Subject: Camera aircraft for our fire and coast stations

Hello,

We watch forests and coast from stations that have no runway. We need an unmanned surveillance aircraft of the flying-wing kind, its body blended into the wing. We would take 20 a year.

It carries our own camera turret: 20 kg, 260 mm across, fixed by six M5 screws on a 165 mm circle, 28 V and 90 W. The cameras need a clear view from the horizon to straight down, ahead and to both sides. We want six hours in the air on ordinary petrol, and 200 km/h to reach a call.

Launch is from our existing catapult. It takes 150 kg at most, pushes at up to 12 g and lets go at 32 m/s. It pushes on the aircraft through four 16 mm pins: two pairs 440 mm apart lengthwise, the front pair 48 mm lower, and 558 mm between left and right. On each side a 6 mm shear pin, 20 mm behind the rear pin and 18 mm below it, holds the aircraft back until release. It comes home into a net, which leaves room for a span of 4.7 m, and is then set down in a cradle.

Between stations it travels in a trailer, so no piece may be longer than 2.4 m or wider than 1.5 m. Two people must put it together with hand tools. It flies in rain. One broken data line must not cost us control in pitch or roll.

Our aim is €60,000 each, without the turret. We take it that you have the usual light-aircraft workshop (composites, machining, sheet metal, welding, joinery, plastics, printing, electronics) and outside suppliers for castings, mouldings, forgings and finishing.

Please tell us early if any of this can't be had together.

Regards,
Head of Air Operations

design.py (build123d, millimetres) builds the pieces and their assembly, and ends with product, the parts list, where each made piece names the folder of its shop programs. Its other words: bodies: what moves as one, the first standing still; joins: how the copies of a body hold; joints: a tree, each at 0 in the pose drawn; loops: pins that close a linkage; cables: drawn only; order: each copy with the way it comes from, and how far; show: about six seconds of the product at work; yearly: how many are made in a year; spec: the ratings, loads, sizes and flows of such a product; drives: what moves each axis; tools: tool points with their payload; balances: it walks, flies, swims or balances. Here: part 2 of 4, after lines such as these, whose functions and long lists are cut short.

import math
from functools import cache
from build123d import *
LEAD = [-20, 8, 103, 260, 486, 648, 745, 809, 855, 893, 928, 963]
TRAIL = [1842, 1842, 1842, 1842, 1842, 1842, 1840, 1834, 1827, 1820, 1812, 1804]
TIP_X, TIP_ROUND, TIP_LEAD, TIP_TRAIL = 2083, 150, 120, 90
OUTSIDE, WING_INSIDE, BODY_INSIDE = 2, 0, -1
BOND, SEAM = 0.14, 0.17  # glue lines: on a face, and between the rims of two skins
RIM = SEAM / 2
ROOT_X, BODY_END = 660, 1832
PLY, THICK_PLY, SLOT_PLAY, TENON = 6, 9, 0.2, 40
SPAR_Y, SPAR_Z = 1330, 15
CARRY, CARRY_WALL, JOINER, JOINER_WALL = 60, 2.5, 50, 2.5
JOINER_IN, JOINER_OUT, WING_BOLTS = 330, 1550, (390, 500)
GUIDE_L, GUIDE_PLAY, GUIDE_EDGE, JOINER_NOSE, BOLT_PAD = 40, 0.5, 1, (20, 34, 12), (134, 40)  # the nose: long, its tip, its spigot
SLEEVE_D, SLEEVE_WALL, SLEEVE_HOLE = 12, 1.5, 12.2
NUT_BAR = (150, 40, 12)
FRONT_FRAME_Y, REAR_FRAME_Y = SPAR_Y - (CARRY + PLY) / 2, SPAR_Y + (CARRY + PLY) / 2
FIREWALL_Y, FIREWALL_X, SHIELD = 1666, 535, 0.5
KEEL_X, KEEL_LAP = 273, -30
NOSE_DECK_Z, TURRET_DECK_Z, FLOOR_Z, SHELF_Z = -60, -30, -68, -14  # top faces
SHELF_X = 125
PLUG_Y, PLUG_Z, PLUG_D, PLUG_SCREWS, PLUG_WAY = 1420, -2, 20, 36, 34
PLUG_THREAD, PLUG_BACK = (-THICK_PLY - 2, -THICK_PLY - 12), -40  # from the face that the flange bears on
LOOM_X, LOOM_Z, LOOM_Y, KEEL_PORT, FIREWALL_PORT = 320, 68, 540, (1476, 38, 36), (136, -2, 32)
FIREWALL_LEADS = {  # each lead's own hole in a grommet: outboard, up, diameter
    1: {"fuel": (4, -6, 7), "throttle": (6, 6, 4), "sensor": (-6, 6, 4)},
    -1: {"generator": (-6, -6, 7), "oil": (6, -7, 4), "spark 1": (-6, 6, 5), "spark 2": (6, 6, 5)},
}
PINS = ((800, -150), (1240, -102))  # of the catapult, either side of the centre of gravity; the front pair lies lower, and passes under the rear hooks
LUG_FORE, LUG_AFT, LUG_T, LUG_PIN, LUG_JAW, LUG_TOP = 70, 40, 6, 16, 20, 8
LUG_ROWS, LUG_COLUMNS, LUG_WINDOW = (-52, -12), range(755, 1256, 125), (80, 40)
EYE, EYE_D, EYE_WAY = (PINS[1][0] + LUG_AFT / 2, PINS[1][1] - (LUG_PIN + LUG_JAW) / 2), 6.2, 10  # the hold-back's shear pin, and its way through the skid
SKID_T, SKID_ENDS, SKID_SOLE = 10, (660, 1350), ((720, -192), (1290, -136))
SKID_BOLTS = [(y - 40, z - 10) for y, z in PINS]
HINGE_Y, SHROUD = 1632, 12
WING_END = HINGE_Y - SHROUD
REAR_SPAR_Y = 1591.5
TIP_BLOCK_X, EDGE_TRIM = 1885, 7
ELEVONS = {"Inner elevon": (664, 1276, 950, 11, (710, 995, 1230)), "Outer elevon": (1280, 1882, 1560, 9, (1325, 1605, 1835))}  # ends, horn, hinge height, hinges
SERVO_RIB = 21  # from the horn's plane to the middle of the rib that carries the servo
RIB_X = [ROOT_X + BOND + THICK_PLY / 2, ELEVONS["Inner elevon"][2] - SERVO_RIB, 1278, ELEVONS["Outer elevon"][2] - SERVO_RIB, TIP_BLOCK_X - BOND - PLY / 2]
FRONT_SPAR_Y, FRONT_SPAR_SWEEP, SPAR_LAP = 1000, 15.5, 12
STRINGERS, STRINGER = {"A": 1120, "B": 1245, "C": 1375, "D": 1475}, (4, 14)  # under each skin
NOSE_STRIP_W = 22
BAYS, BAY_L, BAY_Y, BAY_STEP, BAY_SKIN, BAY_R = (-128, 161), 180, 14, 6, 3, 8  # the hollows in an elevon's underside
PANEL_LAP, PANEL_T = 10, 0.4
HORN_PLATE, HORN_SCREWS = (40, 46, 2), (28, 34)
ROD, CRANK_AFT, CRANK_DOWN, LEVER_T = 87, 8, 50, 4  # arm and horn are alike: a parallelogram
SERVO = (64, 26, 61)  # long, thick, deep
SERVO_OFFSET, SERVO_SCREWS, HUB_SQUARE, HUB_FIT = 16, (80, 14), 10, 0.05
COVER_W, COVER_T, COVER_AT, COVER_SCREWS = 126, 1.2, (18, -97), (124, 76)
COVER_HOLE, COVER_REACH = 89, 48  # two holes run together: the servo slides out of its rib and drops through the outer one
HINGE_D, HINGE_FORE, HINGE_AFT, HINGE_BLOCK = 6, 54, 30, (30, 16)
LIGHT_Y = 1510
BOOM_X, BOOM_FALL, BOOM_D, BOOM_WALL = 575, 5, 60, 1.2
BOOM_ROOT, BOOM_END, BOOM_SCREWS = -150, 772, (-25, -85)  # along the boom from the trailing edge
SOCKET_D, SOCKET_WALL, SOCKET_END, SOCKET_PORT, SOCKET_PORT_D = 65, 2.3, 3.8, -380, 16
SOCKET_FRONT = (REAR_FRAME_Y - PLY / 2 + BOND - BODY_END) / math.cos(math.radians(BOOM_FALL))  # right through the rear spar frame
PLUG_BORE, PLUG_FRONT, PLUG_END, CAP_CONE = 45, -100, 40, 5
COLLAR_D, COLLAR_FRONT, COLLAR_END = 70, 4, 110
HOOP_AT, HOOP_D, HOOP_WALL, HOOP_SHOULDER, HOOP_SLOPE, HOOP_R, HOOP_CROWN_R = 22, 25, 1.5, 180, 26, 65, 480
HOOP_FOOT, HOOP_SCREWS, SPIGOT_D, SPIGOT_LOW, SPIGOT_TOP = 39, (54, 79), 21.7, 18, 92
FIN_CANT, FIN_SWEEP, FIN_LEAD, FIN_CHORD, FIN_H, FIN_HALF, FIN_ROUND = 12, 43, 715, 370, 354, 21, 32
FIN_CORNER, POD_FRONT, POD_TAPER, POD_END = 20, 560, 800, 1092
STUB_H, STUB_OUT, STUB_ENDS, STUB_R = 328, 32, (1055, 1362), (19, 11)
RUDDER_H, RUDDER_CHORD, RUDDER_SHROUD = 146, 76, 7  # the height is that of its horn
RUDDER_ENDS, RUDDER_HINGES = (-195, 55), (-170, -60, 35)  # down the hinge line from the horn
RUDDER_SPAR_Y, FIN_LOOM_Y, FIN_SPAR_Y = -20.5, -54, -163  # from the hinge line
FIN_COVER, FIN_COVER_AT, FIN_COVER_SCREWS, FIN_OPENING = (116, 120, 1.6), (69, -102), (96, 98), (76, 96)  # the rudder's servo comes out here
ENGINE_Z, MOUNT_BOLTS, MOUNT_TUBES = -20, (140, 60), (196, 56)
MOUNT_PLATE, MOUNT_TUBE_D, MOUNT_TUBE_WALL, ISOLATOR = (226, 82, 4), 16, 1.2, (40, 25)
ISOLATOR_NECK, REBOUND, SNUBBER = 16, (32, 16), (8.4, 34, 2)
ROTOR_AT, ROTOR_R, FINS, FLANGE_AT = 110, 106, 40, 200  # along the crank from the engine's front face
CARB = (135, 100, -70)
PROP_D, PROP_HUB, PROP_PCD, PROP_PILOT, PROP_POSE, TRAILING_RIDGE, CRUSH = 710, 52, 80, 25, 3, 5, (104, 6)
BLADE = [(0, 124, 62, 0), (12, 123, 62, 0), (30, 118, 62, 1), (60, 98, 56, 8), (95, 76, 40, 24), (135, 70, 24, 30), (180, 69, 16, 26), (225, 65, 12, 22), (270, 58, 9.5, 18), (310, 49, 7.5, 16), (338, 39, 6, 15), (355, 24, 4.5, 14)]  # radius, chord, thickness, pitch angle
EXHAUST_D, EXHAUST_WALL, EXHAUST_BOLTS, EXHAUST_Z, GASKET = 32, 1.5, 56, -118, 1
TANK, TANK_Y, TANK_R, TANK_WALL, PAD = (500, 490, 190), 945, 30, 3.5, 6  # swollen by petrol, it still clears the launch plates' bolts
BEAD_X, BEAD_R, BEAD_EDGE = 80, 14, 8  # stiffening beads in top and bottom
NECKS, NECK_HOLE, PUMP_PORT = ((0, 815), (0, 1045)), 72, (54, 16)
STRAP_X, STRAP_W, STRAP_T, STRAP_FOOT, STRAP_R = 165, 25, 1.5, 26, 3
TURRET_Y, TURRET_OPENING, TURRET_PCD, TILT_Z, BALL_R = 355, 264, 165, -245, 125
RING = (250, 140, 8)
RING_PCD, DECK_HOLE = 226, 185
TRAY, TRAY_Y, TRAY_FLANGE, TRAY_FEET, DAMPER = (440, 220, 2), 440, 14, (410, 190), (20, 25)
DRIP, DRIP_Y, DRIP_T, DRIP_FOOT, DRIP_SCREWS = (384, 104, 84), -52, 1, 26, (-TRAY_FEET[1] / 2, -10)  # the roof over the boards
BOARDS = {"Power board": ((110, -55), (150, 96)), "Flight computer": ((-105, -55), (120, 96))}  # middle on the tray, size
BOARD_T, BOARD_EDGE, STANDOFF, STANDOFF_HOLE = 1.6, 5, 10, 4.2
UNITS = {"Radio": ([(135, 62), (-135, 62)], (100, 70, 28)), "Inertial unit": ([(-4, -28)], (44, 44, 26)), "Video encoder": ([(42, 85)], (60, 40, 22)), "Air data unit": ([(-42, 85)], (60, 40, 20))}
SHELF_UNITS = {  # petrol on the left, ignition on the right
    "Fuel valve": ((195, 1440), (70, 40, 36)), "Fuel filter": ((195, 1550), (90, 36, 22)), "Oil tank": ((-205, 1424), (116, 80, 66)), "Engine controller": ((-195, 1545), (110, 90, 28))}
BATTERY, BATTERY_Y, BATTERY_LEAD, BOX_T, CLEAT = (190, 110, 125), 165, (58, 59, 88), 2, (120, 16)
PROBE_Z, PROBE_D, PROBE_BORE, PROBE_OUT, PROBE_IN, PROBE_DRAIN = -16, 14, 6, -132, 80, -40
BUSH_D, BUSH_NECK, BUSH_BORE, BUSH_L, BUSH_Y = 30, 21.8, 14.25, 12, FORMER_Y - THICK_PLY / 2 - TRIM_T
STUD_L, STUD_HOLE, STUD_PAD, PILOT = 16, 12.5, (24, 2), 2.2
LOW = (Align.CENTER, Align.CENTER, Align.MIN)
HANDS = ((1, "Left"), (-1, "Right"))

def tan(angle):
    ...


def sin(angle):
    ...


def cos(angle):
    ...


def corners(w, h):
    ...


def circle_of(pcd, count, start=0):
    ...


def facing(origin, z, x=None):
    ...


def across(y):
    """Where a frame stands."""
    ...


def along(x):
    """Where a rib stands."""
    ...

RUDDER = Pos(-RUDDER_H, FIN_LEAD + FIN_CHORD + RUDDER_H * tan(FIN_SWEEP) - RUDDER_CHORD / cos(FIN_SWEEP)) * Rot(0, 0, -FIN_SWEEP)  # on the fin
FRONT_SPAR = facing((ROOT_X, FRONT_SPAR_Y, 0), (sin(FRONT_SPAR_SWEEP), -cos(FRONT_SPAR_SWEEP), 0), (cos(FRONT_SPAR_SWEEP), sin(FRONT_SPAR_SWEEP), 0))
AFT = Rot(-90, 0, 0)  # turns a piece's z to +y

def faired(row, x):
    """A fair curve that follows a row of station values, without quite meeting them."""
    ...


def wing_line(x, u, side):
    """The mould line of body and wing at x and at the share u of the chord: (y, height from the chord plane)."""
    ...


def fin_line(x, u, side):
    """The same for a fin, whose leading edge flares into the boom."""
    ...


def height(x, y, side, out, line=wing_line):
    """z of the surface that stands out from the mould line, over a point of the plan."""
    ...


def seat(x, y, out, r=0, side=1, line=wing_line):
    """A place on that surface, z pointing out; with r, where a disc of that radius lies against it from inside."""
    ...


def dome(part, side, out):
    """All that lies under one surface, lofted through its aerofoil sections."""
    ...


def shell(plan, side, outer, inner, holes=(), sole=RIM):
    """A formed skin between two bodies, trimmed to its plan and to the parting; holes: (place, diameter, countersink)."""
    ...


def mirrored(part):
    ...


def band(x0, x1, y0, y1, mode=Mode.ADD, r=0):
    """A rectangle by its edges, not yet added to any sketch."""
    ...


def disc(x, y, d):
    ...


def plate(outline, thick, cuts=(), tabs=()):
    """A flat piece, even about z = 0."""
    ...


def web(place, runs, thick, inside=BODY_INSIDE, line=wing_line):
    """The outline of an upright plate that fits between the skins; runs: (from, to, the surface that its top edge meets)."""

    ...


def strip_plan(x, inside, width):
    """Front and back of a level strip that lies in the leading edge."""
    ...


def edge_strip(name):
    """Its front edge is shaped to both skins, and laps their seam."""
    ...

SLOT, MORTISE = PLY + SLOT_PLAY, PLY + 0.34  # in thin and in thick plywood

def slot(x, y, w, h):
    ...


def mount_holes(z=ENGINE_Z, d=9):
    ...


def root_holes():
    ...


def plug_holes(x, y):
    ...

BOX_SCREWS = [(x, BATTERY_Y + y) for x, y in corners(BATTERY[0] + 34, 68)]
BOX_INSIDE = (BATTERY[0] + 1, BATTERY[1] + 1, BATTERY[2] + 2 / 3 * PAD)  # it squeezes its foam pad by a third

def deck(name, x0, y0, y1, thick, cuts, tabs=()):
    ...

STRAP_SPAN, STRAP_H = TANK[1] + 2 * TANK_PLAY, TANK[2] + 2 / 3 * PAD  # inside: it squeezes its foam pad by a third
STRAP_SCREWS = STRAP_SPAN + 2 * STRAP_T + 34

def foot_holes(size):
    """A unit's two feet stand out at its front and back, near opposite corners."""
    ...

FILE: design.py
def shelf(hand):
    holes = [disc(hand * (x + a), y + b, 4.5) for (x, y), size in SHELF_UNITS.values() if x * hand > 0 for a, b in foot_holes(size)]
    return deck("Shelf", SHELF_X, REAR_FRAME_Y, FIREWALL_Y - 26, PLY, holes)


def make_left_shelf():
    return shelf(1)


def make_right_shelf():
    return mirrored(shelf(-1))


def box_tube(size, wall, x0, x1, holes):
    with BuildPart() as p:
        with BuildSketch(Plane.YZ.offset(x0)):
            Rectangle(size, size)
            Rectangle(size - 2 * wall, size - 2 * wall, mode=Mode.SUBTRACT)
        extrude(amount=x1 - x0)
        with Locations([(x, 0, -size / 2) for x in holes]):
            Cylinder(4.5, wall + 1, align=LOW, mode=Mode.SUBTRACT)
    return p.part


CARRY_BOLTS = [(x, ENGINE_Z + z - SPAR_Z) for x, z in corners(*MOUNT_BOLTS) if z > 0]  # the engine mount's upper pair


def make_carry_through():
    with BuildPart() as p:
        add(box_tube(CARRY, CARRY_WALL, BOND - ROOT_X, ROOT_X - BOND, [hand * x for hand, _ in HANDS for x in WING_BOLTS]))
        with Locations([(x, 0, z) for x, z in CARRY_BOLTS]):
            Cylinder(SLEEVE_HOLE / 2, CARRY + 2, rotation=(90, 0, 0), mode=Mode.SUBTRACT)
    return p.part


def make_crush_sleeve():
    """Lets the engine mount's bolts clamp through the hollow carry-through."""
    return tube(SLEEVE_D, SLEEVE_D - 2 * SLEEVE_WALL, -CARRY / 2, CARRY / 2)


def make_joiner_guide():
    """Two on each side, bonded into the carry-through, give the joiner its sliding fit."""
    with BuildPart() as p:
        with BuildSketch():
            Rectangle(*[CARRY - 2 * CARRY_WALL - 2 * BOND] * 2)
            Rectangle(*[JOINER + GUIDE_PLAY] * 2, mode=Mode.SUBTRACT)
        extrude(amount=GUIDE_L)
        chamfer(p.faces().sort_by(Axis.Z)[-1].inner_wires()[0].edges(), GUIDE_EDGE)
    return p.part


def make_bolt_pad():
    """Fills the gap under the joiner, where the wing bolts pull it down."""
    return plate(slot(0, 0, *BOLT_PAD), (CARRY - JOINER) / 2 - CARRY_WALL, [disc(x - sum(WING_BOLTS) / 2, 0, 9) for x in WING_BOLTS])


def make_launch_plate():
    """Its two hooks face aft, where the pins of the catapult's carriage push at up to 12 g; the carriage's arms fold down at the end of the stroke.
    Until then a shear pin through the eye of the rear jaw holds the aircraft back against its thrust."""
    (front, a), (rear, b) = ((y, z - LUG_PIN / 2 - LUG_JAW) for y, z in PINS)
    waist = [(y, round(height(KEEL_X + PLY, y, -1, BODY_INSIDE)) + 6) for y in (front + LUG_AFT, rear - LUG_FORE)]
    with BuildSketch() as s:
        Polygon((front - LUG_FORE, LUG_TOP), (front - LUG_FORE, a), (front + LUG_AFT, a), *waist, (rear - LUG_FORE, b), (rear + LUG_AFT, b), (rear + LUG_AFT, LUG_TOP), align=None)
        fillet(s.vertices(), 5)
    hooks = [Pos(y + LUG_AFT, z) * SlotOverall(2 * LUG_AFT + LUG_PIN + 0.5, LUG_PIN + 0.5, mode=Mode.PRIVATE) for y, z in PINS]
    windows = [Pos(y + LUG_COLUMNS.step / 2, sum(LUG_ROWS) / 2) * SlotOverall(*LUG_WINDOW, mode=Mode.PRIVATE) for y in LUG_COLUMNS[:-1]]
    bolts = [*(disc(y, z, 8.4) for y in LUG_COLUMNS for z in LUG_ROWS), *(disc(*at, 6.6) for at in SKID_BOLTS)]
    return plate(s.sketch, LUG_T, [*hooks, *windows, *bolts, disc(*EYE, EYE_D)])


def make_skid():
    """A rubbing strip under the keel, for cradle and catapult; it stands proud of the hooks."""
    y0, y1 = SKID_ENDS
    top = [(y, height(KEEL_X + PLY / 2 - SKID_T, y, -1, OUTSIDE + 0.5)) for y in (y0 + (y1 - y0) * k / 8 for k in range(9))]
    with BuildSketch() as s:
        with BuildLine():
            Spline(top)
            Polyline(top[0], (y0, top[0][1] - 8), *SKID_SOLE, (y1, top[-1][1] - 10), top[-1])
        make_face()
        fillet([v for v in s.vertices() if y0 + 1 < v.X < y1 - 1], 30)
    windows = [Pos(y, z) * SlotOverall(130, 22, rotation=6, mode=Mode.PRIVATE) for y, z in ((940, -148), (1095, -130))]
    return plate(s.sketch, SKID_T, [*(disc(*at, 6.6) for at in SKID_BOLTS), disc(*EYE, EYE_WAY), *windows])


# ================================================================ outer wings
def wing_skin(side, holes):
    return shell(band(ROOT_X + RIM, TIP_X + 20, 700, WING_END), side, dome("wing", side, OUTSIDE), dome("wing", side, WING_INSIDE), holes)


def elevon_place(name):
    """On the hinge line, in the plane of horn and arm."""
    return Pos(ELEVONS[name][2], HINGE_Y, ELEVONS[name][3])


def cover_place(name):
    return seat(ELEVONS[name][2] + COVER_AT[0], HINGE_Y + COVER_AT[1], OUTSIDE + 0.1, side=-1)


def wing_holes(side):
    if side > 0:
        return [(facing((TIP_X - 7, LIGHT_Y, 5), (1, 0, 0)), 5, 0)]
    return [(cover_place(name) * Pos(x, y), d, 0) for name in ELEVONS for x, y, d in [*((x, 0, COVER_HOLE) for x, _ in circle_of(COVER_REACH, 2)), *((x, y, 4.5) for x, y in corners(*COVER_SCREWS))]]


@cache
def make_left_upper_wing_skin():
    return wing_skin(1, wing_holes(1))


@cache
def make_left_lower_wing_skin():
    return wing_skin(-1, wing_holes(-1))


def make_right_upper_wing_skin():
    return mirrored(make_left_upper_wing_skin())


def make_right_lower_wing_skin():
    return mirrored(make_left_lower_wing_skin())


def servo_window(y, z):
    """For a servo whose shaft lies at y, z in the rib."""
    y -= SERVO_OFFSET
    return [slot(y, z, SERVO[0] + 0.6, SERVO[1] + 0.6), *(disc(y + a, z + b, PILOT) for a, b in corners(*SERVO_SCREWS))]


def stringer_edge(x, y, side):
    return side * min(side * height(x, y + face, side, WING_INSIDE - BOND) for face in (-STRINGER[0] / 2, STRINGER[0] / 2))


def stringer_end(y):
    """At the tip rib, or where the front spar comes near."""
    return min(RIB_X[4] - PLY / 2 - BOND, ROOT_X + (y - 10 - FRONT_SPAR_Y) / tan(FRONT_SPAR_SWEEP))


def make_stringer(letter, side):
    """Keeps the skin from buckling between the ribs"""
    y, x0 = STRINGERS[letter], RIB_X[0] + THICK_PLY / 2 + BOND
    outer = [(x, stringer_edge(x, y, side)) for x in (x0 + (stringer_end(y) - x0) * k / 24 for k in range(25))]
    inner = [(x, z - side * STRINGER[1]) for x, z in outer]
    with BuildSketch() as s:
        with BuildLine():
            Spline(outer)
            Spline(inner)
            Line(outer[0], inner[0])
            Line(outer[-1], inner[-1])
        make_face()
    return plate(s.sketch, STRINGER[0])


@cache
def make_left_nose_strip():
    """Along a wing's leading edge"""
    return edge_strip("Nose strip")


def make_right_nose_strip():
    return mirrored(make_left_nose_strip())


def wing_rib(k):
    x, thick, end = RIB_X[k], PLY if k else THICK_PLY, REAR_SPAR_Y - THICK_PLY / 2
    spar = FRONT_SPAR_Y + (x - ROOT_X) * tan(FRONT_SPAR_SWEEP)
    cuts = [slot(SPAR_Y, SPAR_Z, JOINER + SLOT_PLAY, JOINER + SLOT_PLAY)] if x < JOINER_OUT else []
    cuts += [disc(PLUG_Y, 14, 24)] if k else [*root_holes(), *plug_holes(PLUG_Y, PLUG_Z)]
    cuts += [band(0, strip_plan(x + thick / 2, WING_INSIDE, NOSE_STRIP_W)[1] + 0.1, -(THICK_PLY + SLOT_PLAY) / 2, (THICK_PLY + SLOT_PLAY) / 2)]
    if 0 < k < 4:
        cuts += [slot(y, stringer_edge(x, y, side) + side * (50 - STRINGER[1] - 0.25), STRINGER[0] + SLOT_PLAY, 100) for y in STRINGERS.values() if stringer_end(y) > x for side in (1, -1)]
        cuts += [slot(spar, SPAR_LAP + 100, PLY / cos(FRONT_SPAR_SWEEP) + PLY * tan(FRONT_SPAR_SWEEP) + SLOT_PLAY, 200)]
    if k in (1, 2):
        cuts += [band(spar + 35, SPAR_Y - 55, -5, 65 - 10 * k, r=18), disc(spar - 60, 10, 44)]
    if k in (1, 3):
        cuts += servo_window(HINGE_Y - ROD, list(ELEVONS.values())[k // 2][3])
    outline = web(along(x), [(faired(LEAD, x) + 18, end, WING_INSIDE)], thick, WING_INSIDE)
    return plate(outline, thick, cuts, [slot(REAR_SPAR_Y - 1, 10, THICK_PLY + 2, 16)] if 0 < k < 4 else [])


def make_root_rib():
    return wing_rib(0)


def make_inner_servo_rib():
    return wing_rib(1)


def make_mid_rib():
    return wing_rib(2)


def make_outer_servo_rib():
    return wing_rib(3)


def make_tip_rib():
    return wing_rib(4)


def make_front_spar():
    at = [(x - ROOT_X) / cos(FRONT_SPAR_SWEEP) for x in RIB_X]
    lean = PLY / 2 * tan(FRONT_SPAR_SWEEP) + 0.1
    outline = web(FRONT_SPAR, [(at[0] + THICK_PLY / 2 / cos(FRONT_SPAR_SWEEP) + lean, at[4] - PLY / 2 / cos(FRONT_SPAR_SWEEP) - lean, WING_INSIDE)], PLY, WING_INSIDE)
    return plate(outline, PLY, [slot(s, SPAR_LAP - 100, PLY / cos(FRONT_SPAR_SWEEP) + 2 * lean, 200) for s in at[1:4]])


def make_rear_spar():
    cuts = [slot(x, 10, MORTISE, 16 + SLOT_PLAY) for x in RIB_X[1:4]] + [disc(x, z, HINGE_D + 0.2) for *_, z, hinges in ELEVONS.values() for x in hinges]
    return plate(web(across(REAR_SPAR_Y), [(ROOT_X + BOND, TIP_BLOCK_X - BOND, WING_INSIDE)], THICK_PLY, WING_INSIDE), THICK_PLY, cuts)


def make_wing_joiner():
    return box_tube(JOINER, JOINER_WALL, JOINER_IN, JOINER_OUT, WING_BOLTS)


def make_joiner_nose():
    """Leads the joiner into its guides"""
    length, tip, spigot = JOINER_NOSE
    with BuildPart() as p:
        with BuildSketch():
            Rectangle(JOINER, JOINER)
        with BuildSketch(Plane.XY.offset(length)):
            Rectangle(tip, tip)
        loft()
        Box(*[JOINER - 2 * JOINER_WALL - 2 * BOND] * 2, spigot, align=(Align.CENTER, Align.CENTER, Align.MAX))
        Hole(tip / 2 - 4)
    return p.part


def make_nut_bar():
    with BuildPart() as p:
        Box(*NUT_BAR, align=LOW)
        with Locations([(x - sum(WING_BOLTS) / 2, 0) for x in WING_BOLTS]):
            Hole(4)  # M8
    return p.part


@cache
def make_left_tip_block():
    """The fixed trailing edge outside the elevon is a piece of its own"""

    def section(x, y0, y1, out):
        corners = ((y0, -1, 0.8), (y0 + 0.8, -1, 0), (y1, -1, 0), (y1, 1, 0), (y0 + 0.8, 1, 0), (y0, 1, 0.8))
        return Wire.make_polygon([(x, y, height(x, y, side, out - bevel)) for y, side, bevel in corners])

    stations = [TIP_BLOCK_X, 1910, *(TIP_X - TIP_ROUND * (1 - sin(a)) for a in (3, 12, 22, 33, 42, 50, 57, 63))]
    with BuildPart() as p:
        add(Solid.make_loft([section(x, WING_END + BOND, wing_line(x, 1, 1)[0] - EDGE_TRIM, OUTSIDE) for x in stations]))
        add(Solid.make_loft([section(x, WING_END - 24, WING_END + 2, WING_INSIDE - 2 * BOND) for x in stations[:6]]))
    return p.part


def make_right_tip_block():
    return mirrored(make_left_tip_block())


# ================================================================ control surfaces and their linkages
@cache
def surface_lines(name):
    """A control surface about its hinge line: the plane of its flat side, its two end sections there, and its hinges."""
    if name == "Rudder":
        ends, hinges = RUDDER_ENDS, RUDDER_HINGES
        face = lambda x, y, side: height(*tuple((RUDDER * Pos(0, y)).position)[:2], side, OUTSIDE, fin_line)
        edge = lambda x: RUDDER_CHORD - EDGE_TRIM * cos(FIN_SWEEP)
    else:
        x0, x1, horn, z, at = ELEVONS[name]
        ends, hinges = (x0 - horn, x1 - horn), [x - horn for x in at]
        face = lambda x, y, side: height(horn + x, HINGE_Y + y, side, OUTSIDE) - z
        edge = lambda x: faired(TRAIL, horn + x) - EDGE_TRIM - HINGE_Y
    origin, span, chord = (Vector(x, y, face(x, y, -1)) for x, y in ((0, 0), (100, 0), (0, 50)))
    base = Plane(origin, x_dir=span - origin, z_dir=(span - origin).cross(chord - origin))
    sections = []
    for x in ends:
        axis, top, tail = (base.to_local_coords(Vector(x, y, z)) for y, z in ((0, 0), (0, face(x, 0, 1)), (edge(x), face(x, edge(x), 1))))
        slope = math.degrees(math.atan2(top.Z - tail.Z, tail.Y - top.Y))
        sections.append((axis, (top.Z - axis.Z) * cos(slope) + (top.Y - axis.Y) * sin(slope), slope, tail))
    return base, sections, hinges


def nose_angles(axis, r):
    """How far the nose's two arcs run, below and above, to its upright face."""
    return [math.degrees(math.asin(min(axis.Z, r) * sin(60) / radius)) for radius in (axis.Z, r)]


def surface_section(axis, r, slope, tail):
    """Flat below, sloping above, with a nose that is round about the hinge line."""
    at = lambda radius, angle: axis + Vector(0, radius * sin(angle), radius * cos(angle))
    below, above = nose_angles(axis, r)
    low, high = [at(axis.Z, 180 + a) for a in (0, below / 2, below)], [at(r, a) for a in (-above, -above / 2, slope)]
    tip = [Vector(axis.X, tail.Y, z) for z in (tail.Z, 0)]
    return Wire([Edge.make_three_point_arc(*low), Edge.make_line(low[2], high[0]), Edge.make_three_point_arc(*high), *(Edge.make_line(a, b) for a, b in zip([high[2], *tip], [*tip, low[0]]))])


HINGE_DROOP = {"Rudder": 0, "Inner elevon": 4, "Outer elevon": 4}  # the moving leaf follows the middle of the wedge
HORN_TAB = {"Rudder": (8, 38, -1.5), "Inner elevon": (16, 46, -10), "Outer elevon": (16, 46, -10)}  # from, to, top
HORN_SCREW = {"Rudder": ("Tapping screw", 9.5), "Inner elevon": ("Horn screw", 16), "Outer elevon": ("Horn screw", 16)}  # and its length


def surface_holes(name):
    """For each hinge a pocket for its swing and a hole for its leaf: (place on the hinge line, diameter, depth behind it)."""
    base, (a, b), hinges = surface_lines(name)
    holes = []
    for x in hinges:
        r = a[1] + (b[1] - a[1]) * (x - a[0].X) / (b[0].X - a[0].X)
        place = base.location.inverse() * Pos(x, 0, 0) * Rot(-HINGE_DROOP[name], 0, 0) * AFT
        holes += [(place, 2 * round(0.7 * r), 4), (place, HINGE_D + 0.1, HINGE_AFT + 1)]
    return holes


def horn_slot(name):
    """Its middle, length and depth in the flat side."""
    y0, y1, top = HORN_TAB[name]
    a, b = (surface_lines(name)[0].to_local_coords(Vector(0, y, top)) for y in (y0, y1))
    return (a.X / 2, (a.Y + b.Y) / 2), y1 - y0 + 7, round(max(a.Z, b.Z) + 0.5, 1)


def horn_seat(name):
    """The middle of the horn's plate on the flat side; z points out of the wood."""
    y0, y1, _ = HORN_TAB[name]
    base = surface_lines(name)[0]
    return Pos(0, ((y0 + y1) / 2) / base.z_dir.Z) * FLIP


def horn_pilots(name):
    return [(horn_seat(name) * Pos(at), PILOT, HORN_SCREW[name][1] - HORN_PLATE[2] + 0.5) for at in corners(*HORN_SCREWS)]


def bay_steps(name):
    """The hollows of an elevon, in steps that follow its upper side: (middle along the span, aft end, depth)."""
    if name == "Rudder":
        return []
    (*_, slope, a), (*_, b) = surface_lines(name)[1]
    end = lambda x, depth: math.floor(a.Y + (b.Y - a.Y) * (x + BAY_L / 2 - a.X) / (b.X - a.X) - (depth + BAY_SKIN - b.Z) / tan(slope))
    steps = [(x, min(end(x, depth), end(BAYS[-1], BAY_STEP)), depth) for x in BAYS for depth in range(BAY_STEP, 60, BAY_STEP)]
    return [step for step in steps if step[1] > BAY_Y + 3 * BAY_R]


def panel_size(name):
    return BAY_L + 2 * PANEL_LAP, bay_steps(name)[0][1] - BAY_Y + 2 * PANEL_LAP


def make_inner_elevon_panel():
    """Closes a hollow"""
    return plate(RectangleRounded(*panel_size("Inner elevon"), BAY_R, mode=Mode.PRIVATE), PANEL_T)


def make_outer_elevon_panel():
    return plate(RectangleRounded(*panel_size("Outer elevon"), BAY_R, mode=Mode.PRIVATE), PANEL_T)


@cache
def control_surface(name):
    middle, length, depth = horn_slot(name)
    with BuildPart() as p:
        add(Solid.make_loft([surface_section(*s) for s in surface_lines(name)[1]], ruled=True))
        for place, d, deep in surface_holes(name):
            add(turned((0, -45), (d, -45), (d, deep), (0, deep + d / 2 / tan(59))).moved(place), mode=Mode.SUBTRACT)
        with BuildSketch(), Locations(middle):
            SlotOverall(length, LEVER_T + 0.3, rotation=90)
        extrude(amount=depth, mode=Mode.SUBTRACT)
        add([turned((0, 1), (d, 1), (d, -deep), (0, -deep - d / 2 / tan(59))).moved(place) for place, d, deep in horn_pilots(name)], mode=Mode.SUBTRACT)
        for x, end, deep in bay_steps(name):
            with BuildSketch():
                add(band(x - BAY_L / 2, x + BAY_L / 2, BAY_Y, end, r=BAY_R))
            extrude(amount=deep, mode=Mode.SUBTRACT)
    return p.part


def make_left_inner_elevon():
    return control_surface("Inner elevon")


def make_right_inner_elevon():
    return mirrored(control_surface("Inner elevon"))


def make_left_outer_elevon():
    return control_surface("Outer elevon")


def make_right_outer_elevon():
    return mirrored(control_surface("Outer elevon"))


def make_left_rudder():
    return control_surface("Rudder")


def make_right_rudder():
    return mirrored(control_surface("Rudder"))


def horn(name):
    y0, y1, top = HORN_TAB[name]
    with BuildSketch() as s:
        with BuildLine():
            eye = CenterArc((CRANK_AFT, -CRANK_DOWN), 6, 170, 150)
            Polyline(eye @ 1, (y1, top - 16), (y1, top), (y0, top), (y0, top - 16), eye @ 0)
        make_face()
    return plate(s.sketch, LEVER_T, [disc(CRANK_AFT, -CRANK_DOWN, 4.2)])


def make_elevon_horn():
    return horn("Inner elevon")


def make_rudder_horn():
    return horn("Rudder")


def make_horn_plate():
    """The horn's foot: welded round its tab, bonded and screwed to the wood"""
    w, d, thick = HORN_PLATE
    return plate(band(-w / 2, w / 2, -d / 2, d / 2, r=4), thick, [slot(0, 0, LEVER_T + 0.2, 30.8), *(disc(*at, 3.2) for at in corners(*HORN_SCREWS))])


def make_servo_arm():
    with BuildSketch() as s:
        with BuildLine():
            hub, eye = CenterArc((0, 0), 11.5, -45, 288), CenterArc((CRANK_AFT, -CRANK_DOWN), 6, 189, 180)
            Line(hub @ 1, eye @ 0)
            Line(eye @ 1, hub @ 0)
        make_face()
    return plate(s.sketch, LEVER_T, [disc(CRANK_AFT, -CRANK_DOWN, 4.2), slot(0, 0, HUB_SQUARE + HUB_FIT, HUB_SQUARE + HUB_FIT)])


def make_servo_cover():
    arm = Pos(-COVER_AT[0], COVER_AT[1] + ROD - 3) * SlotOverall(68, 9, rotation=90, mode=Mode.PRIVATE)
    return plate(SlotOverall(COVER_W + COVER_REACH, COVER_W, mode=Mode.PRIVATE), COVER_T, [arm, *(disc(x, y, 4.5) for x, y in corners(*COVER_SCREWS))])


def make_hinge_block():
    """Doubles the spar round a hinge's shank"""
    return plate(slot(0, 0, *HINGE_BLOCK), THICK_PLY, [disc(0, 0, HINGE_D + 0.2)])


# ================================================================ booms, fins and hoop
def tube(d, bore, s0, s1, holes=(), edge=0):
    """A tube along y; holes: (place along it, diameter, the way out from its axis)."""
    with BuildPart() as p:
        with BuildSketch(Plane.XZ.offset(-s1)):
            Circle(d / 2)
            Circle(bore / 2, mode=Mode.SUBTRACT)
        extrude(amount=s1 - s0)
        if edge:
            chamfer([e for e in p.edges().filter_by(GeomType.CIRCLE) if e.radius > d / 2 - 0.1], edge)
        for s, hole, way in holes:
            with Locations(facing((0, s, 0), way)):
                Cylinder(hole / 2, d, align=LOW, mode=Mode.SUBTRACT)
    return p.part


UP, DOWN = (0, 0, 1), (0, 0, -1)
SPIGOT_HOLES = [(HOOP_AT, 22, UP), (HOOP_AT, 6.6, DOWN)]
SOCKET_HOLES = [*((s, 6.6, DOWN) for s in BOOM_SCREWS), (SOCKET_PORT, SOCKET_PORT_D, (1, 0, 0)), (SOCKET_PORT, SOCKET_PORT_D, (-1, 0, 0))]
BOOM_HOLES = [*SPIGOT_HOLES, *((s, 6.6, DOWN) for s in BOOM_SCREWS)]
PLUG_HOLES = [*SPIGOT_HOLES, *((s, 6, DOWN) for s in BOOM_SCREWS)]  # M6
BOOM_PLUG_D, COLLAR_BORE, PLUG_EDGE, COLLAR_EDGE = BOOM_D - 2 * BOOM_WALL - 0.3, BOOM_D + 0.3, 1, 1.5


def make_boom_socket():
    """Its front end is mitred flush with the frame."""
    with BuildPart() as p:
        add(tube(SOCKET_D, SOCKET_D - 2 * SOCKET_WALL, SOCKET_FRONT - 10, SOCKET_END, SOCKET_HOLES))
        split(bisect_by=Plane((0, SOCKET_FRONT, 0), z_dir=(0, cos(BOOM_FALL), sin(BOOM_FALL))))
    return p.part


def make_boom():
    return tube(BOOM_D, BOOM_D - 2 * BOOM_WALL, BOOM_ROOT, BOOM_END, BOOM_HOLES)


def make_boom_plug():
    return tube(BOOM_PLUG_D, PLUG_BORE, PLUG_FRONT, PLUG_END, PLUG_HOLES, PLUG_EDGE)


def make_boom_cap():
    """Leads the boom into its socket, and carries the receptacle; z = 0 lies on the tube's end"""
    spigot, rim = THICK_PLY - CAP_CONE, BOOM_D - 0.4
    with BuildPart() as p:
        add(turned((0, -CAP_CONE), (rim - CAP_CONE, -CAP_CONE), (rim, -PLUG_EDGE), (rim, 0), (BOOM_PLUG_D, 0), (BOOM_PLUG_D, spigot), (0, spigot)))
        with BuildSketch():
            add(plug_holes(0, 0))
        extrude(amount=THICK_PLY, both=True, mode=Mode.SUBTRACT)
    return p.part

def make_boom_collar():
    return tube(COLLAR_D, COLLAR_BORE, COLLAR_FRONT, COLLAR_END, SPIGOT_HOLES, COLLAR_EDGE)


SPIGOT_TAP, SPIGOT_EDGE = 21, 1


def make_hoop_spigot():
    with BuildPart() as p:
        with Locations((0, 0, SPIGOT_LOW)):
            Cylinder(SPIGOT_D / 2, SPIGOT_TOP - SPIGOT_LOW, align=LOW)
        chamfer(p.edges().filter_by(GeomType.CIRCLE), SPIGOT_EDGE)
        with Locations((0, 0, COLLAR_D / 2)):
            Cylinder(HOOP_D / 2, HOOP_FOOT - COLLAR_D / 2, align=LOW)
        with Locations((0, 0, SPIGOT_LOW)):
            Cylinder(3, SPIGOT_TAP, align=LOW, mode=Mode.SUBTRACT)  # M6
            Cylinder(2.5, SPIGOT_TAP + 3, align=LOW, mode=Mode.SUBTRACT)
        with Locations([(0, 0, z) for z in HOOP_SCREWS]):
            Cylinder(3, HOOP_D, rotation=(90, 0, 0), mode=Mode.SUBTRACT)  # M6
    return p.part


def bent_tube(path, d, wall):
    with BuildPart() as p:
        with BuildSketch(Plane(path @ 0, z_dir=path % 0)):
            Circle(d / 2)
            Circle(d / 2 - wall, mode=Mode.SUBTRACT)
        sweep(path=path)
    return p.part


def make_guard_hoop():
    with BuildLine(Plane.XZ) as path:
        FilletPolyline((BOOM_X, HOOP_FOOT), (BOOM_X, HOOP_SHOULDER), (0, HOOP_SHOULDER + BOOM_X * tan(HOOP_SLOPE)), (-BOOM_X, HOOP_SHOULDER), (-BOOM_X, HOOP_FOOT), radius=[HOOP_R, HOOP_CROWN_R, HOOP_R])
    with BuildPart() as p:
        add(bent_tube(path.wire(), HOOP_D, HOOP_WALL))
        with Locations([facing((hand * BOOM_X, 0, z), (0, 1, 0)) for hand, _ in HANDS for z in HOOP_SCREWS]):
            Cylinder(3.3, HOOP_D, align=LOW, mode=Mode.SUBTRACT)
    return p.part


def stub_outline(grow):
    (a, b), (front, rear) = STUB_ENDS, (r + grow for r in STUB_R)
    lean = math.degrees(math.asin((front - rear) / (b - a)))
    with BuildSketch() as s:
        with BuildLine():
            nose, tail = CenterArc((-STUB_H, a), front, 180 - lean, 180 + 2 * lean), CenterArc((-STUB_H, b), rear, lean, 180 - 2 * lean)
            Line(nose @ 1, tail @ 0)
            Line(tail @ 1, nose @ 0)
        make_face()
    return s.sketch


@cache
def fin_body(side, out):
    """Half a fin with the pod that takes the boom's end; the inner half curls in at its tip to a flat face."""
    r, run = BOOM_D / 2 + BOND, POD_END - POD_TAPER
    big = (run**2 + r**2) / (2 * r)
    with BuildPart() as pod:
        with BuildSketch(mode=Mode.PRIVATE) as s:
            with BuildLine():
                tail = (math.sqrt((big + out) ** 2 - (run - 6) ** 2) - big + r, POD_END - 6)
                Polyline(tail, (0, tail[1]), (0, POD_FRONT - 50), (r + out, POD_FRONT - 50), (r + out, POD_TAPER))
                TangentArc((r + out, POD_TAPER), tail, tangent=(0, 1))
            make_face()
            mirror(about=Plane.YZ)
        extrude(s.sketch, amount=10, dir=(0, 0, -side))
        revolve(split(s.sketch, Plane.YZ, Keep.TOP, mode=Mode.PRIVATE), Axis((0, 0, 0), (0, -side, 0)), 180)
    body = dome("fin", side, out) + pod.part
    if side < 0:
        with BuildPart() as stub:
            extrude(stub_outline(out - OUTSIDE + 0.5).moved(Pos(0, 0, 8)), amount=STUB_OUT + 8 - OUTSIDE + out, dir=DOWN, taper=4)
            fillet(stub.faces().sort_by(Axis.Z)[0].edges(), 3 + out)
        body += stub.part
    return body


@cache
def fin_plan(side):
    trail, top = FIN_LEAD + FIN_CHORD - EDGE_TRIM, FIN_H + OUTSIDE
    with BuildSketch() as s:
        Polygon((60, POD_FRONT), (60, trail - 60 * tan(FIN_SWEEP)), (-top, trail + top * tan(FIN_SWEEP)), (-top, POD_FRONT), align=None)
        fillet(s.vertices().sort_by(Axis.Y)[-1], FIN_CORNER)
        add(band(RUDDER_ENDS[0] - 2, RUDDER_ENDS[1] + 2, -RUDDER_SHROUD, 120, r=4.5).moved(RUDDER), mode=Mode.SUBTRACT)
        if side < 0:
            with Locations(RUDDER * Pos(0, 3 - ROD)):
                SlotOverall(48, 9, rotation=90, mode=Mode.SUBTRACT)
            with Locations(RUDDER * Pos(FIN_COVER_AT)):
                RectangleRounded(*FIN_OPENING, 6, mode=Mode.SUBTRACT)
    return s.sketch


def fin_seat(x, y, out, r=0):
    """A place on the fin's inner face, from the middle of its cover."""
    return seat(*tuple((RUDDER * Pos(FIN_COVER_AT) * Pos(x, y)).position)[:2], out, r, -1, fin_line)


def fin_cover_screws(out):
    """The cover has one section throughout."""
    return [RUDDER * Pos(x, 0) * RUDDER.inverse() * fin_seat(0, y, out) for x, y in corners(*FIN_COVER_SCREWS)]


def fin_holes(side):
    return [(place, 4.5, 0) for place in fin_cover_screws(OUTSIDE) if side < 0]


@cache
def fin_skin(side):
    return shell(fin_plan(side), side, fin_body(side, OUTSIDE), fin_body(side, WING_INSIDE), fin_holes(side))


def make_fin_cover():
    """Follows the fin's section"""
    (w, d, t), middle = FIN_COVER, RUDDER * Pos(FIN_COVER_AT)
    face = lambda out: [(y, height(*tuple((middle * Pos(0, y)).position)[:2], -1, out, fin_line)) for y in (d * (k / 12 - 0.5) for k in range(13))]
    inner, outer = face(OUTSIDE + 0.1), face(OUTSIDE + 0.1 + t)
    with BuildPart() as p:
        with BuildSketch(Plane.YZ):
            with BuildLine():
                Spline(inner)
                Spline(outer)
                Line(inner[0], outer[0])
                Line(inner[-1], outer[-1])
            make_face()
        extrude(amount=w / 2, both=True)
        chamfer([e for e in p.edges().filter_by(Axis.Z)], 4)
        add([rod(4.5, -6, 6).moved(middle.inverse() * place) for place in fin_cover_screws(OUTSIDE)], mode=Mode.SUBTRACT)
    return p.part


def make_left_outer_fin_skin():
    return fin_skin(1)


def make_left_inner_fin_skin():
    return fin_skin(-1)


def make_right_outer_fin_skin():
    return mirrored(fin_skin(1))


def make_right_inner_fin_skin():
    return mirrored(fin_skin(-1))


def make_fin_tip_plate():
    return plate(stub_outline(-6), 3)


def fin_web(place, a, b, thick):
    return web(RUDDER * place, [(a, b, WING_INSIDE)], thick, WING_INSIDE, fin_line)


def fin_spar(y, a, b, thick, cuts, tabs=()):
    return plate(fin_web(across(y), a, b, thick), thick, [slot(-SERVO_RIB, 0, MORTISE if thick > PLY else SLOT, 10 + SLOT_PLAY), *cuts], tabs)


def make_rudder_spar():
    return fin_spar(RUDDER_SPAR_Y, RUDDER_ENDS[0] - 5, RUDDER_ENDS[1] + 25, THICK_PLY, [disc(x, 0, HINGE_D + 0.2) for x in RUDDER_HINGES])


FIN_FOOT = RUDDER_H / cos(FIN_SWEEP) - FIN_SPAR_Y * tan(FIN_SWEEP)  # where the spar crosses the boom's axis


def make_fin_spar():
    """Its foot stands aslant in the end of the boom, and is bonded to the bore all round."""
    with BuildSketch() as foot:
        for face, mode in ((-PLY / 2, Mode.ADD), (PLY / 2, Mode.INTERSECT)):
            with Locations((FIN_FOOT + face * tan(FIN_SWEEP), 0)):
                Ellipse(BOOM_PLUG_D / 2 / cos(FIN_SWEEP), BOOM_PLUG_D / 2, mode=mode)
    return fin_spar(FIN_SPAR_Y, -99, FIN_FOOT - 18, PLY, [disc(FIN_FOOT, 0, 16)], [foot.sketch])


def make_fin_rib():
    a, b = FIN_SPAR_Y + PLY / 2, RUDDER_SPAR_Y - THICK_PLY / 2
    return plate(fin_web(along(-SERVO_RIB), a, b, PLY), PLY, [*servo_window(-ROD, 0), disc(FIN_LOOM_Y, 0, 8)], [slot(FIN_SPAR_Y + 1, 0, PLY + 2, 10), slot(RUDDER_SPAR_Y - 1, 0, THICK_PLY + 2, 10)])


# ================================================================ engine mount, exhaust and propeller
MOUNT_FRONT, MOUNT_REAR = REAR_FRAME_Y + PLY / 2 + MOUNT_PLATE[2], FIREWALL_Y - MOUNT_PLATE[2]
EXHAUST_RUN = (55, 60, 64, 80)  # down, bend, its radius, on


def mount_plate(bolts, more):
    w, h, t = MOUNT_PLATE
    return plate(band(-w / 2, w / 2, -h / 2 - more, h / 2 + more, r=12), t, [*mount_holes(0, bolts), band(-52, 52, -27, 27, r=14), *(disc(x, z, 4) for x, z in corners(*MOUNT_TUBES))])


def make_mount_plate():
    return mount_plate(9, 0)


def make_rear_mount_plate():
    return mount_plate(ISOLATOR_NECK, 5)


def make_mount_tube():
    return tube(MOUNT_TUBE_D, MOUNT_TUBE_D - 2 * MOUNT_TUBE_WALL, MOUNT_FRONT, MOUNT_REAR)


def exhaust_face(thick):
    with BuildSketch() as s:
        RectangleRounded(46, EXHAUST_BOLTS + 20, 14)
    return plate(s.sketch, thick, [disc(0, 0, EXHAUST_D - 3), *(disc(x, y, 6.6) for x, y in circle_of(EXHAUST_BOLTS, 2, 90))])


def make_exhaust_flange():
    return exhaust_face(4)


def make_exhaust_gasket():
    return exhaust_face(GASKET)


def make_exhaust_pipe():
    down, bend, r, on = EXHAUST_RUN
    corner = down + r * tan(bend / 2)
    with BuildLine(Plane.XZ) as path:
        FilletPolyline((0, 0), (0, -corner), (-(corner - down + on) * sin(bend), -corner - (corner - down + on) * cos(bend)), radius=r)
    return bent_tube(path.wire(), EXHAUST_D, EXHAUST_WALL)


def blade_section(x, chord, thick, pitch):
    """Round-cornered at the hub, an aerofoil further out; x lies along the blades and z aft."""
    blade = min(x / 135, 1)
    points = []
    for k in range(20):
        a = 18 * k
        u, v = (math.copysign(abs(t) ** (0.7 + 0.3 * blade), t) for t in (round(cos(a), 9), round(sin(a), 9)))
        y, z = chord / 2 * u, thick / 2 * v * (1 + 0.4 * blade * u) * (1 - 0.35 * blade * v)
        points.append(Vector(x, y * cos(pitch) + z * sin(pitch), z * cos(pitch) - y * sin(pitch)))
    way = lambda angle: Vector(0, sin(pitch + angle), cos(pitch + angle)) * (points[1] - points[-1]).length / 2
    halves = ((points[:11], (0, 180 + TRAILING_RIDGE * blade)), (points[10:] + points[:1], (180 - TRAILING_RIDGE * blade, 0)))
    return Wire([Edge.make_spline(half, [way(a) for a in angles], parameters=list(range(11)), scale=False) for half, angles in halves])


def make_propeller():
    with BuildPart() as p:
        with PolarLocations(0, 2):
            add(Solid.make_loft([blade_section(*row) for row in BLADE]))
        Box(PROP_D + 10, 200, PROP_HUB, mode=Mode.INTERSECT)
        Hole(PROP_PILOT / 2)
        with Locations(circle_of(PROP_PCD, 6)):
            Hole(4.1)
    return p.part


def make_crush_plate():
    return plate(disc(0, 0, CRUSH[0]), CRUSH[1], [disc(0, 0, PROP_PILOT), *(disc(x, y, 8.4) for x, y in circle_of(PROP_PCD, 6))])


# ================================================================ tank, trays and probe
def tank_body(shrink=0):
    with BuildPart() as p:
        with Locations((0, 0, TANK[2] / 2)):
            Box(*(v - 2 * shrink for v in TANK))
        fillet(p.edges(), TANK_R - shrink)
        with Locations([(x, 0, TANK[2] / 2 + z) for x, z in corners(2 * BEAD_X, TANK[2] + BEAD_R)]):
            Cylinder(BEAD_R + shrink, TANK[1], rotation=(90, 0, 0), mode=Mode.SUBTRACT)
        fillet(p.edges(Select.NEW), BEAD_EDGE - shrink)
    return p.part


def make_fuel_tank():
    with BuildPart() as p:
        add(tank_body())
        add(tank_body(TANK_WALL), mode=Mode.SUBTRACT)
        with Locations([(x, y - TANK_Y, TANK[2]) for x, y in NECKS]):
            Cylinder(NECK_HOLE / 2, 20, mode=Mode.SUBTRACT)
    return p.part


def hat(span, high, foot, thick, r, width, holes):
    """A bent strap across x: inside span and height, with a foot at each end."""
    a, b = (span + thick) / 2, thick / 2
    with BuildPart() as p:
        with BuildSketch(Plane.XZ):
            with BuildLine():
                FilletPolyline((-a - b - foot, b), (-a, b), (-a, high + b), (a, high + b), (a, b), (a + b + foot, b), radius=r + b)
                offset(amount=b, kind=Kind.INTERSECTION)
            make_face()
            add(band(-a - b - foot, a + b + foot, -1, high + 5), mode=Mode.INTERSECT)
        extrude(amount=width / 2, both=True)
        with Locations(holes):
            Cylinder(2.25, 3 * thick, mode=Mode.SUBTRACT)
    return p.part


def make_tank_strap():
    return hat(STRAP_SPAN, STRAP_H, STRAP_FOOT, STRAP_T, STRAP_R, STRAP_W, [(x, 0) for x in (-STRAP_SCREWS / 2, STRAP_SCREWS / 2)])


def make_strap_pad():
    return plate(band(-TANK[1] / 2 + TANK_R, TANK[1] / 2 - TANK_R, -STRAP_W / 2, STRAP_W / 2), PAD)


BOX_FOOT, BOX_W, BOX_TAB = 24, 90, (80, 20)


def make_battery_box():
    inside, top = BOX_INSIDE[1] / 2, BOX_INSIDE[2]
    with BuildPart() as p:
        add(hat(BOX_INSIDE[0], top, BOX_FOOT, BOX_T, STRAP_R, BOX_W, [(x, y - BATTERY_Y) for x, y in BOX_SCREWS]))
        with BuildSketch(Plane.YZ):  # a tab at each end
            add(band(-inside - BOX_T, inside + BOX_T, 0, top + BOX_T, r=STRAP_R + BOX_T))
            add(band(-inside, inside, 0, top, r=STRAP_R), mode=Mode.SUBTRACT)
            add(band(-100, 100, top - BOX_TAB[1], top + 10), mode=Mode.INTERSECT)
        extrude(amount=BOX_TAB[0] / 2, both=True)
    return p.part


def make_battery_pad():
    return plate(slot(0, 0, BATTERY[0] - 30, BOX_W - 30), PAD)


def make_turret_ring():
    return plate(disc(0, 0, RING[0]), RING[2], [disc(0, 0, RING[1]), *(disc(x, y, 5) for x, y in circle_of(RING_PCD, 6)), *(disc(x, y, 5.5) for x, y in circle_of(TURRET_PCD, 6))])  # outer holes M5


def board_holes(name):
    w, d = (v - 2 * BOARD_EDGE for v in BOARDS[name][1])
    return [*corners(w, d), (0, -d / 2), (0, d / 2)]


def unit_holes(size):
    return corners(size[0] - 10, size[1] - 10)[::3]


def tray_holes():
    holes = [(x, y, 4.5) for x, y in corners(*TRAY_FEET)] + [(0, TURRET_Y - TRAY_Y, 28)] + [(x, DRIP_SCREWS[1], 4.5) for x in (-TRAY_FEET[0] / 2, TRAY_FEET[0] / 2)]
    holes += [(at[0] + x, at[1] + y, STANDOFF_HOLE) for name, (at, _) in BOARDS.items() for x, y in board_holes(name)]
    return holes + [(a + x, b + y, 3.4) for places, size in UNITS.values() for a, b in places for x, y in unit_holes(size)]


def make_avionics_tray():
    w, d, t = TRAY
    with BuildPart() as p:
        with BuildSketch(Plane.YZ) as s:
            add(band(-d / 2, d / 2, 0, 2 * TRAY_FLANGE, r=2 * t))
            add(band(t - d / 2, d / 2 - t, t, 2 * TRAY_FLANGE - t, r=t), mode=Mode.SUBTRACT)
            add(band(-d, d, 0, TRAY_FLANGE), mode=Mode.INTERSECT)
        extrude(amount=w / 2, both=True)
        for x, y, hole in tray_holes():
            with Locations((x, y)):
                Cylinder(hole / 2, 3 * t, mode=Mode.SUBTRACT)
    return p.part


DRIP_HOLES = [(hand * TRAY_FEET[0] / 2, y - DRIP_Y) for hand, _ in HANDS for y in DRIP_SCREWS]


def make_drip_cover():
    """Keeps off the boards what gets past the hatch"""
    return hat(DRIP[0], DRIP[2], DRIP_FOOT, DRIP_T, STRAP_R, DRIP[1], DRIP_HOLES)


def board(name):
    with BuildPart() as p:
        with BuildSketch():
            Rectangle(*BOARDS[name][1])
            with Locations(board_holes(name)):
                Circle(1.6, mode=Mode.SUBTRACT)
        extrude(amount=BOARD_T)
    return p.part


def make_power_board():
    return board("Power board")


def make_flight_computer():
    return board("Flight computer")


PROBE_NOSE, PROBE_HOLES = 3.5, [(PROBE_DRAIN, 1, DOWN)]  # lets rain out
BUSH_EDGE, BUSH_HOLES = 0.5, [(BUSH_L / 2, 4, UP)]  # M4


def make_pitot_probe():
    with BuildPart() as p:
        add(tube(PROBE_D, PROBE_BORE, PROBE_OUT, PROBE_IN, PROBE_HOLES))
        fillet(max(p.faces().sort_by(Axis.Y)[0].edges(), key=lambda e: e.length), PROBE_NOSE)
    return p.part


def make_probe_bush():
    with BuildPart() as p:
        add(tube(BUSH_D, BUSH_BORE, 0, BUSH_L, BUSH_HOLES))
        add(tube(BUSH_NECK, BUSH_BORE, -PLY, 0))
        chamfer([e for e in p.edges().filter_by(GeomType.CIRCLE) if abs(e.arc_center.Y) > 1 and e.radius > BUSH_BORE / 2 + 1], BUSH_EDGE)
    return p.part


# ================================================================ standard parts
def rod(d, z0, z1, x=0, y=0):
    return Solid.make_cylinder(d / 2, z1 - z0, Plane((x, y, z0)))


def turned(*points):
    """A body of revolution about z, from (diameter, z) points."""
    with BuildPart() as p:
        with BuildSketch(Plane.XZ):
            Polygon(*[(d / 2, z) for d, z in points], align=None)
        revolve(axis=Axis.Z)
    return p.part


def socket_screw(d, length, head, high, top, key):
    """ISO 4762, ISO 7380 and pan heads; with a negative height, ISO 10642."""
    outline = [(head, 0), (head, high * (0.9 if top > 0.8 * head else 0.3)), (top, high), (0, high)] if high > 0 else [(d, high), (head, 0), (0, 0)]
    with BuildPart() as p:
        add(turned((0, -length), (0.8 * d, -length), (d, 0.1 * d - length), *([(d, 0)] if high > 0 else []), *outline))
        with BuildSketch(Plane.XY.offset(max(high, 0))):
            RegularPolygon(key / 2, 6, major_radius=False)
        extrude(amount=-0.55 * abs(high), mode=Mode.SUBTRACT)
    return p.part


def hexagon(flats, high, d, length=0, collar=0):
    """ISO 4017 bolt; without a length, a nut."""
    with BuildPart() as p:
        with BuildSketch():
            RegularPolygon(flats / 2, 6, major_radius=False)
        extrude(amount=high)
        if collar:
            Cylinder(0.47 * flats, collar, align=LOW)
        add(rod(d, -length, 0) if length else rod(d, 0, 20), mode=Mode.ADD if length else Mode.SUBTRACT)
    return p.part


def washer(bore, d, t):
    return turned((bore, 0), (d, 0), (d, t), (bore, t))


def make_stud_pad():
    """Spreads a fitting's nut over the curved skin"""
    return plate(disc(0, 0, STUD_PAD[0]), STUD_PAD[1], [disc(0, 0, STUD_HOLE)])


def grommet(d, wall, holes):
    """Its waist is squeezed in the hole."""
    with BuildPart() as p:
        add(turned((0, -2), (d + 4, -2), (d + 4, 0), (d + 0.6, 0), (d + 0.6, wall), (d + 4, wall), (d + 4, wall + 2), (0, wall + 2)))
        add([rod(hole, -2, wall + 2, x, y) for x, y, hole in holes], mode=Mode.SUBTRACT)
    return p.part


def firewall_grommet(hand):
    """Grips each lead, and closes the firewall round it."""
    return grommet(FIREWALL_PORT[2], THICK_PLY + SHIELD, [(hand * a, -b, d) for a, b, d in FIREWALL_LEADS[hand].values()])


def make_left_grommet():
    return firewall_grommet(1)


def make_right_grommet():
    return firewall_grommet(-1)


def make_socket_grommet():
    return grommet(SOCKET_PORT_D, 4, [(0, 0, 8)])


def make_nut_plate():
    return turned((4, 0), (16, 0), (16, 1), (7, 1), (7, 6), (4, 6))


def make_engine_isolator():
    """The load half, bonded to a steel sleeve that goes right through: the bolt holds the engine even if the rubber fails."""
    (d, high), wall, neck = ISOLATOR, MOUNT_PLATE[2] + THICK_PLY + SHIELD, ISOLATOR_NECK - 0.2
    return turned((8.4, -wall - REBOUND[1]), (12, -wall - REBOUND[1]), (12, -wall), (neck, -wall), (neck, 0), (d, 0), (d, 3), (d - 5, high / 2), (d, high - 3), (d, high), (8.4, high))


def make_rebound_rubber():
    return washer(12.1, *REBOUND)


def make_tray_damper():
    d, high = DAMPER
    return turned((0, -15), (4, -15), (4, 0), (d, 0), (d - 4, high / 2), (d, high), (4, high), (4, high - 10), (0, high - 10))


# ================================================================ bought units
def make_servo_case():
    """Its shaft is z, and its flange bears on z = 0."""
    long, thick, deep = SERVO
    with BuildPart() as p:
        with Locations((0, -SERVO_OFFSET, 9 - deep)):
            Box(thick, long, deep, align=LOW)
        fillet(p.edges().filter_by(Axis.Z), 3)
        with BuildSketch(), Locations((0, -SERVO_OFFSET)):
            RectangleRounded(thick - 2, SERVO_SCREWS[0] + 10, 3)
            with Locations(corners(*SERVO_SCREWS[::-1])):
                Circle(1.7, mode=Mode.SUBTRACT)
        extrude(amount=3)
        add(rod(8.1, -6, 9), mode=Mode.SUBTRACT)
    return p.part


def make_servo_output():
    with BuildPart() as p:
        add(turned((0, -6), (8, -6), (8, 9.3), (22, 9.3), (22, 16), (0, 16)))
        with Locations((0, 0, 16)):
            Box(HUB_SQUARE, HUB_SQUARE, LEVER_T - 0.2, align=LOW)
        add(rod(5, 3, 16 + LEVER_T), mode=Mode.SUBTRACT)
    return p.part


def make_pushrod():
    with BuildPart() as p:
        with Locations((0, 0), (ROD, 0)):
            Cylinder(7, 6)
        with Locations((ROD / 2, 0)):
            Cylinder(2, ROD, rotation=(0, 90, 0))
        with Locations((14, 0), (ROD - 14, 0)):
            Cylinder(2.7, 18, rotation=(0, 90, 0))
        with Locations((0, 0), (ROD, 0)):
            Sphere(4.8, mode=Mode.SUBTRACT)
    return p.part


def make_rod_ball():
    with BuildPart() as p:
        Sphere(4.76)
        Box(10, 10, 8, mode=Mode.INTERSECT)
        Hole(2.05)
    return p.part


def hinge_leaf(length, fork):
    """Half a pin hinge about x; its shank runs along z."""
    with BuildPart() as p:
        add(rod(HINGE_D, 4.2, length))
        with Locations([(x, 0) for x in ((-2, 2) if fork else (0,))]):
            Cylinder(3.8, 1.8 if fork else 2, rotation=(0, 90, 0))
            Box(1.8 if fork else 2, 2.4 if fork else 4, 5, align=LOW)
        Cylinder(1 if fork else 1.04, 5.8, rotation=(0, 90, 0), mode=Mode.ADD if fork else Mode.SUBTRACT)
    return p.part


def make_root_plug():
    with BuildPart() as p:
        with BuildSketch():
            SlotOverall(PLUG_SCREWS + 12, PLUG_D + 2)
            with Locations(circle_of(PLUG_SCREWS, 2)):
                Circle(1.7, mode=Mode.SUBTRACT)
        extrude(amount=3)
        add(turned((0, PLUG_THREAD[1]), (PLUG_D, PLUG_THREAD[1]), (PLUG_D, 8), (12, 14), (0, 14)))
    return p.part


def make_loom_plug():
    """Its coupling nut is screwed on by hand before wing or boom slides home."""
    mouth, floor = PLUG_THREAD
    return turned((0, floor), (PLUG_D, floor), (PLUG_D, mouth), (27, mouth), (27, floor - 4), (16, floor - 6), (12, PLUG_BACK), (0, PLUG_BACK))


def lying(d, y0, y1, x=0, z=0):
    return Solid.make_cylinder(d / 2, y1 - y0, Plane((x, y0, z), z_dir=(0, 1, 0)))


THROTTLE = Pos(*CARB) * Rot(0, 90, 0)  # on the engine: z along the spindle
THROTTLE_POSTS = 48


def make_engine():
    """Single-rotor air-cooled Wankel engine; y along its crank from the mounting face."""
    x, y, z = CARB
    with BuildPart() as p:
        with BuildSketch(Plane.XZ):
            RectangleRounded(MOUNT_BOLTS[0] + ISOLATOR[0], MOUNT_BOLTS[1] + ISOLATOR[0], ISOLATOR[0] / 2)
        extrude(amount=-14)
        add([lying(96, 14, 22), lying(128, 22, 52), lying(84, 52, 74), lying(160, 72, 148), lying(110, 148, 158), lying(64, 158, 172)])  # generator, rotor housing, bearing nose
        with BuildSketch(Plane.XZ.offset(-ROTOR_AT)):
            with PolarLocations(90, FINS):
                Rectangle(26, 4.5)
        extrude(amount=38, both=True)
        with BuildSketch(Plane.XZ.offset(-ROTOR_AT)):  # the bright band round the fins
            Circle(ROTOR_R)
            Circle(ROTOR_R - 4, mode=Mode.SUBTRACT)
        extrude(amount=26, both=True)
        add([lying(13, 66, 154, a, b) for a, b in circle_of(132, 10, 18)])  # tie bolts
        with Locations((0, ROTOR_AT, (EXHAUST_Z - 70) / 2)):  # exhaust port
            Box(46, EXHAUST_BOLTS + 20, -EXHAUST_Z - 70)
        with Locations([Pos(0, ROTOR_AT + d) * Rot(0, -120, 0) * Pos(0, 0, 75) for d in (-12, 12)]):  # spark plugs
            Cylinder(7, 52, align=LOW)
        with Locations((x - 30, y, z)):  # intake and carburettor
            Box(100, 48, 48)
        add([lying(44, y - 36, y + 36, x, z), lying(66, y - 82, y - 36, x, z)])  # and air filter
        with Locations([THROTTLE * Pos(0, d, 20) for d in (-THROTTLE_POSTS / 2 + 10, THROTTLE_POSTS / 2 + 10)]):
            Cylinder(3.5, 26, align=LOW)
        add([lying(32, y - 30, y + 22, x, z), lying(30.1, 140, 172), rod(6.1, -20, 24).moved(THROTTLE)], mode=Mode.SUBTRACT)
        add([rod(3, 36, 46, 0, 10 + d).moved(THROTTLE) for d in (-THROTTLE_POSTS / 2, THROTTLE_POSTS / 2)], mode=Mode.SUBTRACT)
        add([lying(8, 0, 14, a, b) for a, b in corners(*MOUNT_BOLTS)], mode=Mode.SUBTRACT)
        add([rod(6, EXHAUST_Z, EXHAUST_Z + 16, 0, ROTOR_AT + d) for d in (-EXHAUST_BOLTS / 2, EXHAUST_BOLTS / 2)] + [rod(EXHAUST_D - 3, EXHAUST_Z, -60, 0, ROTOR_AT)], mode=Mode.SUBTRACT)
    return p.part


def make_engine_shaft():
    """z aft, with the propeller flange's face at z = 0: six M8 on an 80 circle, pilot 25."""
    back = 140 - FLANGE_AT
    with BuildPart() as p:
        add(turned((0, back), (30, back), (30, -12), (100, -12), (100, 0), (PROP_PILOT - 0.2, 0), (PROP_PILOT - 0.2, 19), (PROP_PILOT - 2, 20), (0, 20)))
        add([rod(8, -12, 0, x, y) for x, y in circle_of(PROP_PCD, 6)], mode=Mode.SUBTRACT)
    return p.part


def make_throttle_valve():
    with BuildPart() as p:
        add(rod(6, -20, 26))
        Cylinder(15.6, 1.2, rotation=(90, 0, 0))
        with Locations((0, 0, 26)):
            Box(2, 5, 4, align=LOW)
    return p.part


def make_throttle_servo():
    """Its shaft points along -z, and its flange bears on z = 0."""
    with BuildPart() as p:
        with Locations((0, 10, -10)):
            Box(20, 39, 38, align=LOW)
        with BuildSketch(), Locations((0, 10)):
            RectangleRounded(18, THROTTLE_POSTS + 8, 2)
            with Locations((0, -THROTTLE_POSTS / 2), (0, THROTTLE_POSTS / 2)):
                Circle(1.7, mode=Mode.SUBTRACT)
        extrude(amount=2)
        add(rod(6.1, -10, 0), mode=Mode.SUBTRACT)
    return p.part


def make_throttle_output():
    with BuildPart() as p:
        add(turned((0, -20), (12, -20), (12, -10.3), (6, -10.3), (6, 0), (0, 0)))
        with Locations((0, 0, -20)):
            Box(2.04, 5.04, 4, align=LOW, mode=Mode.SUBTRACT)
    return p.part


RING_Z = TURRET_DECK_Z - THICK_PLY - RING[2]
PAN_Z, CHEEK = RING_Z - 60, 86
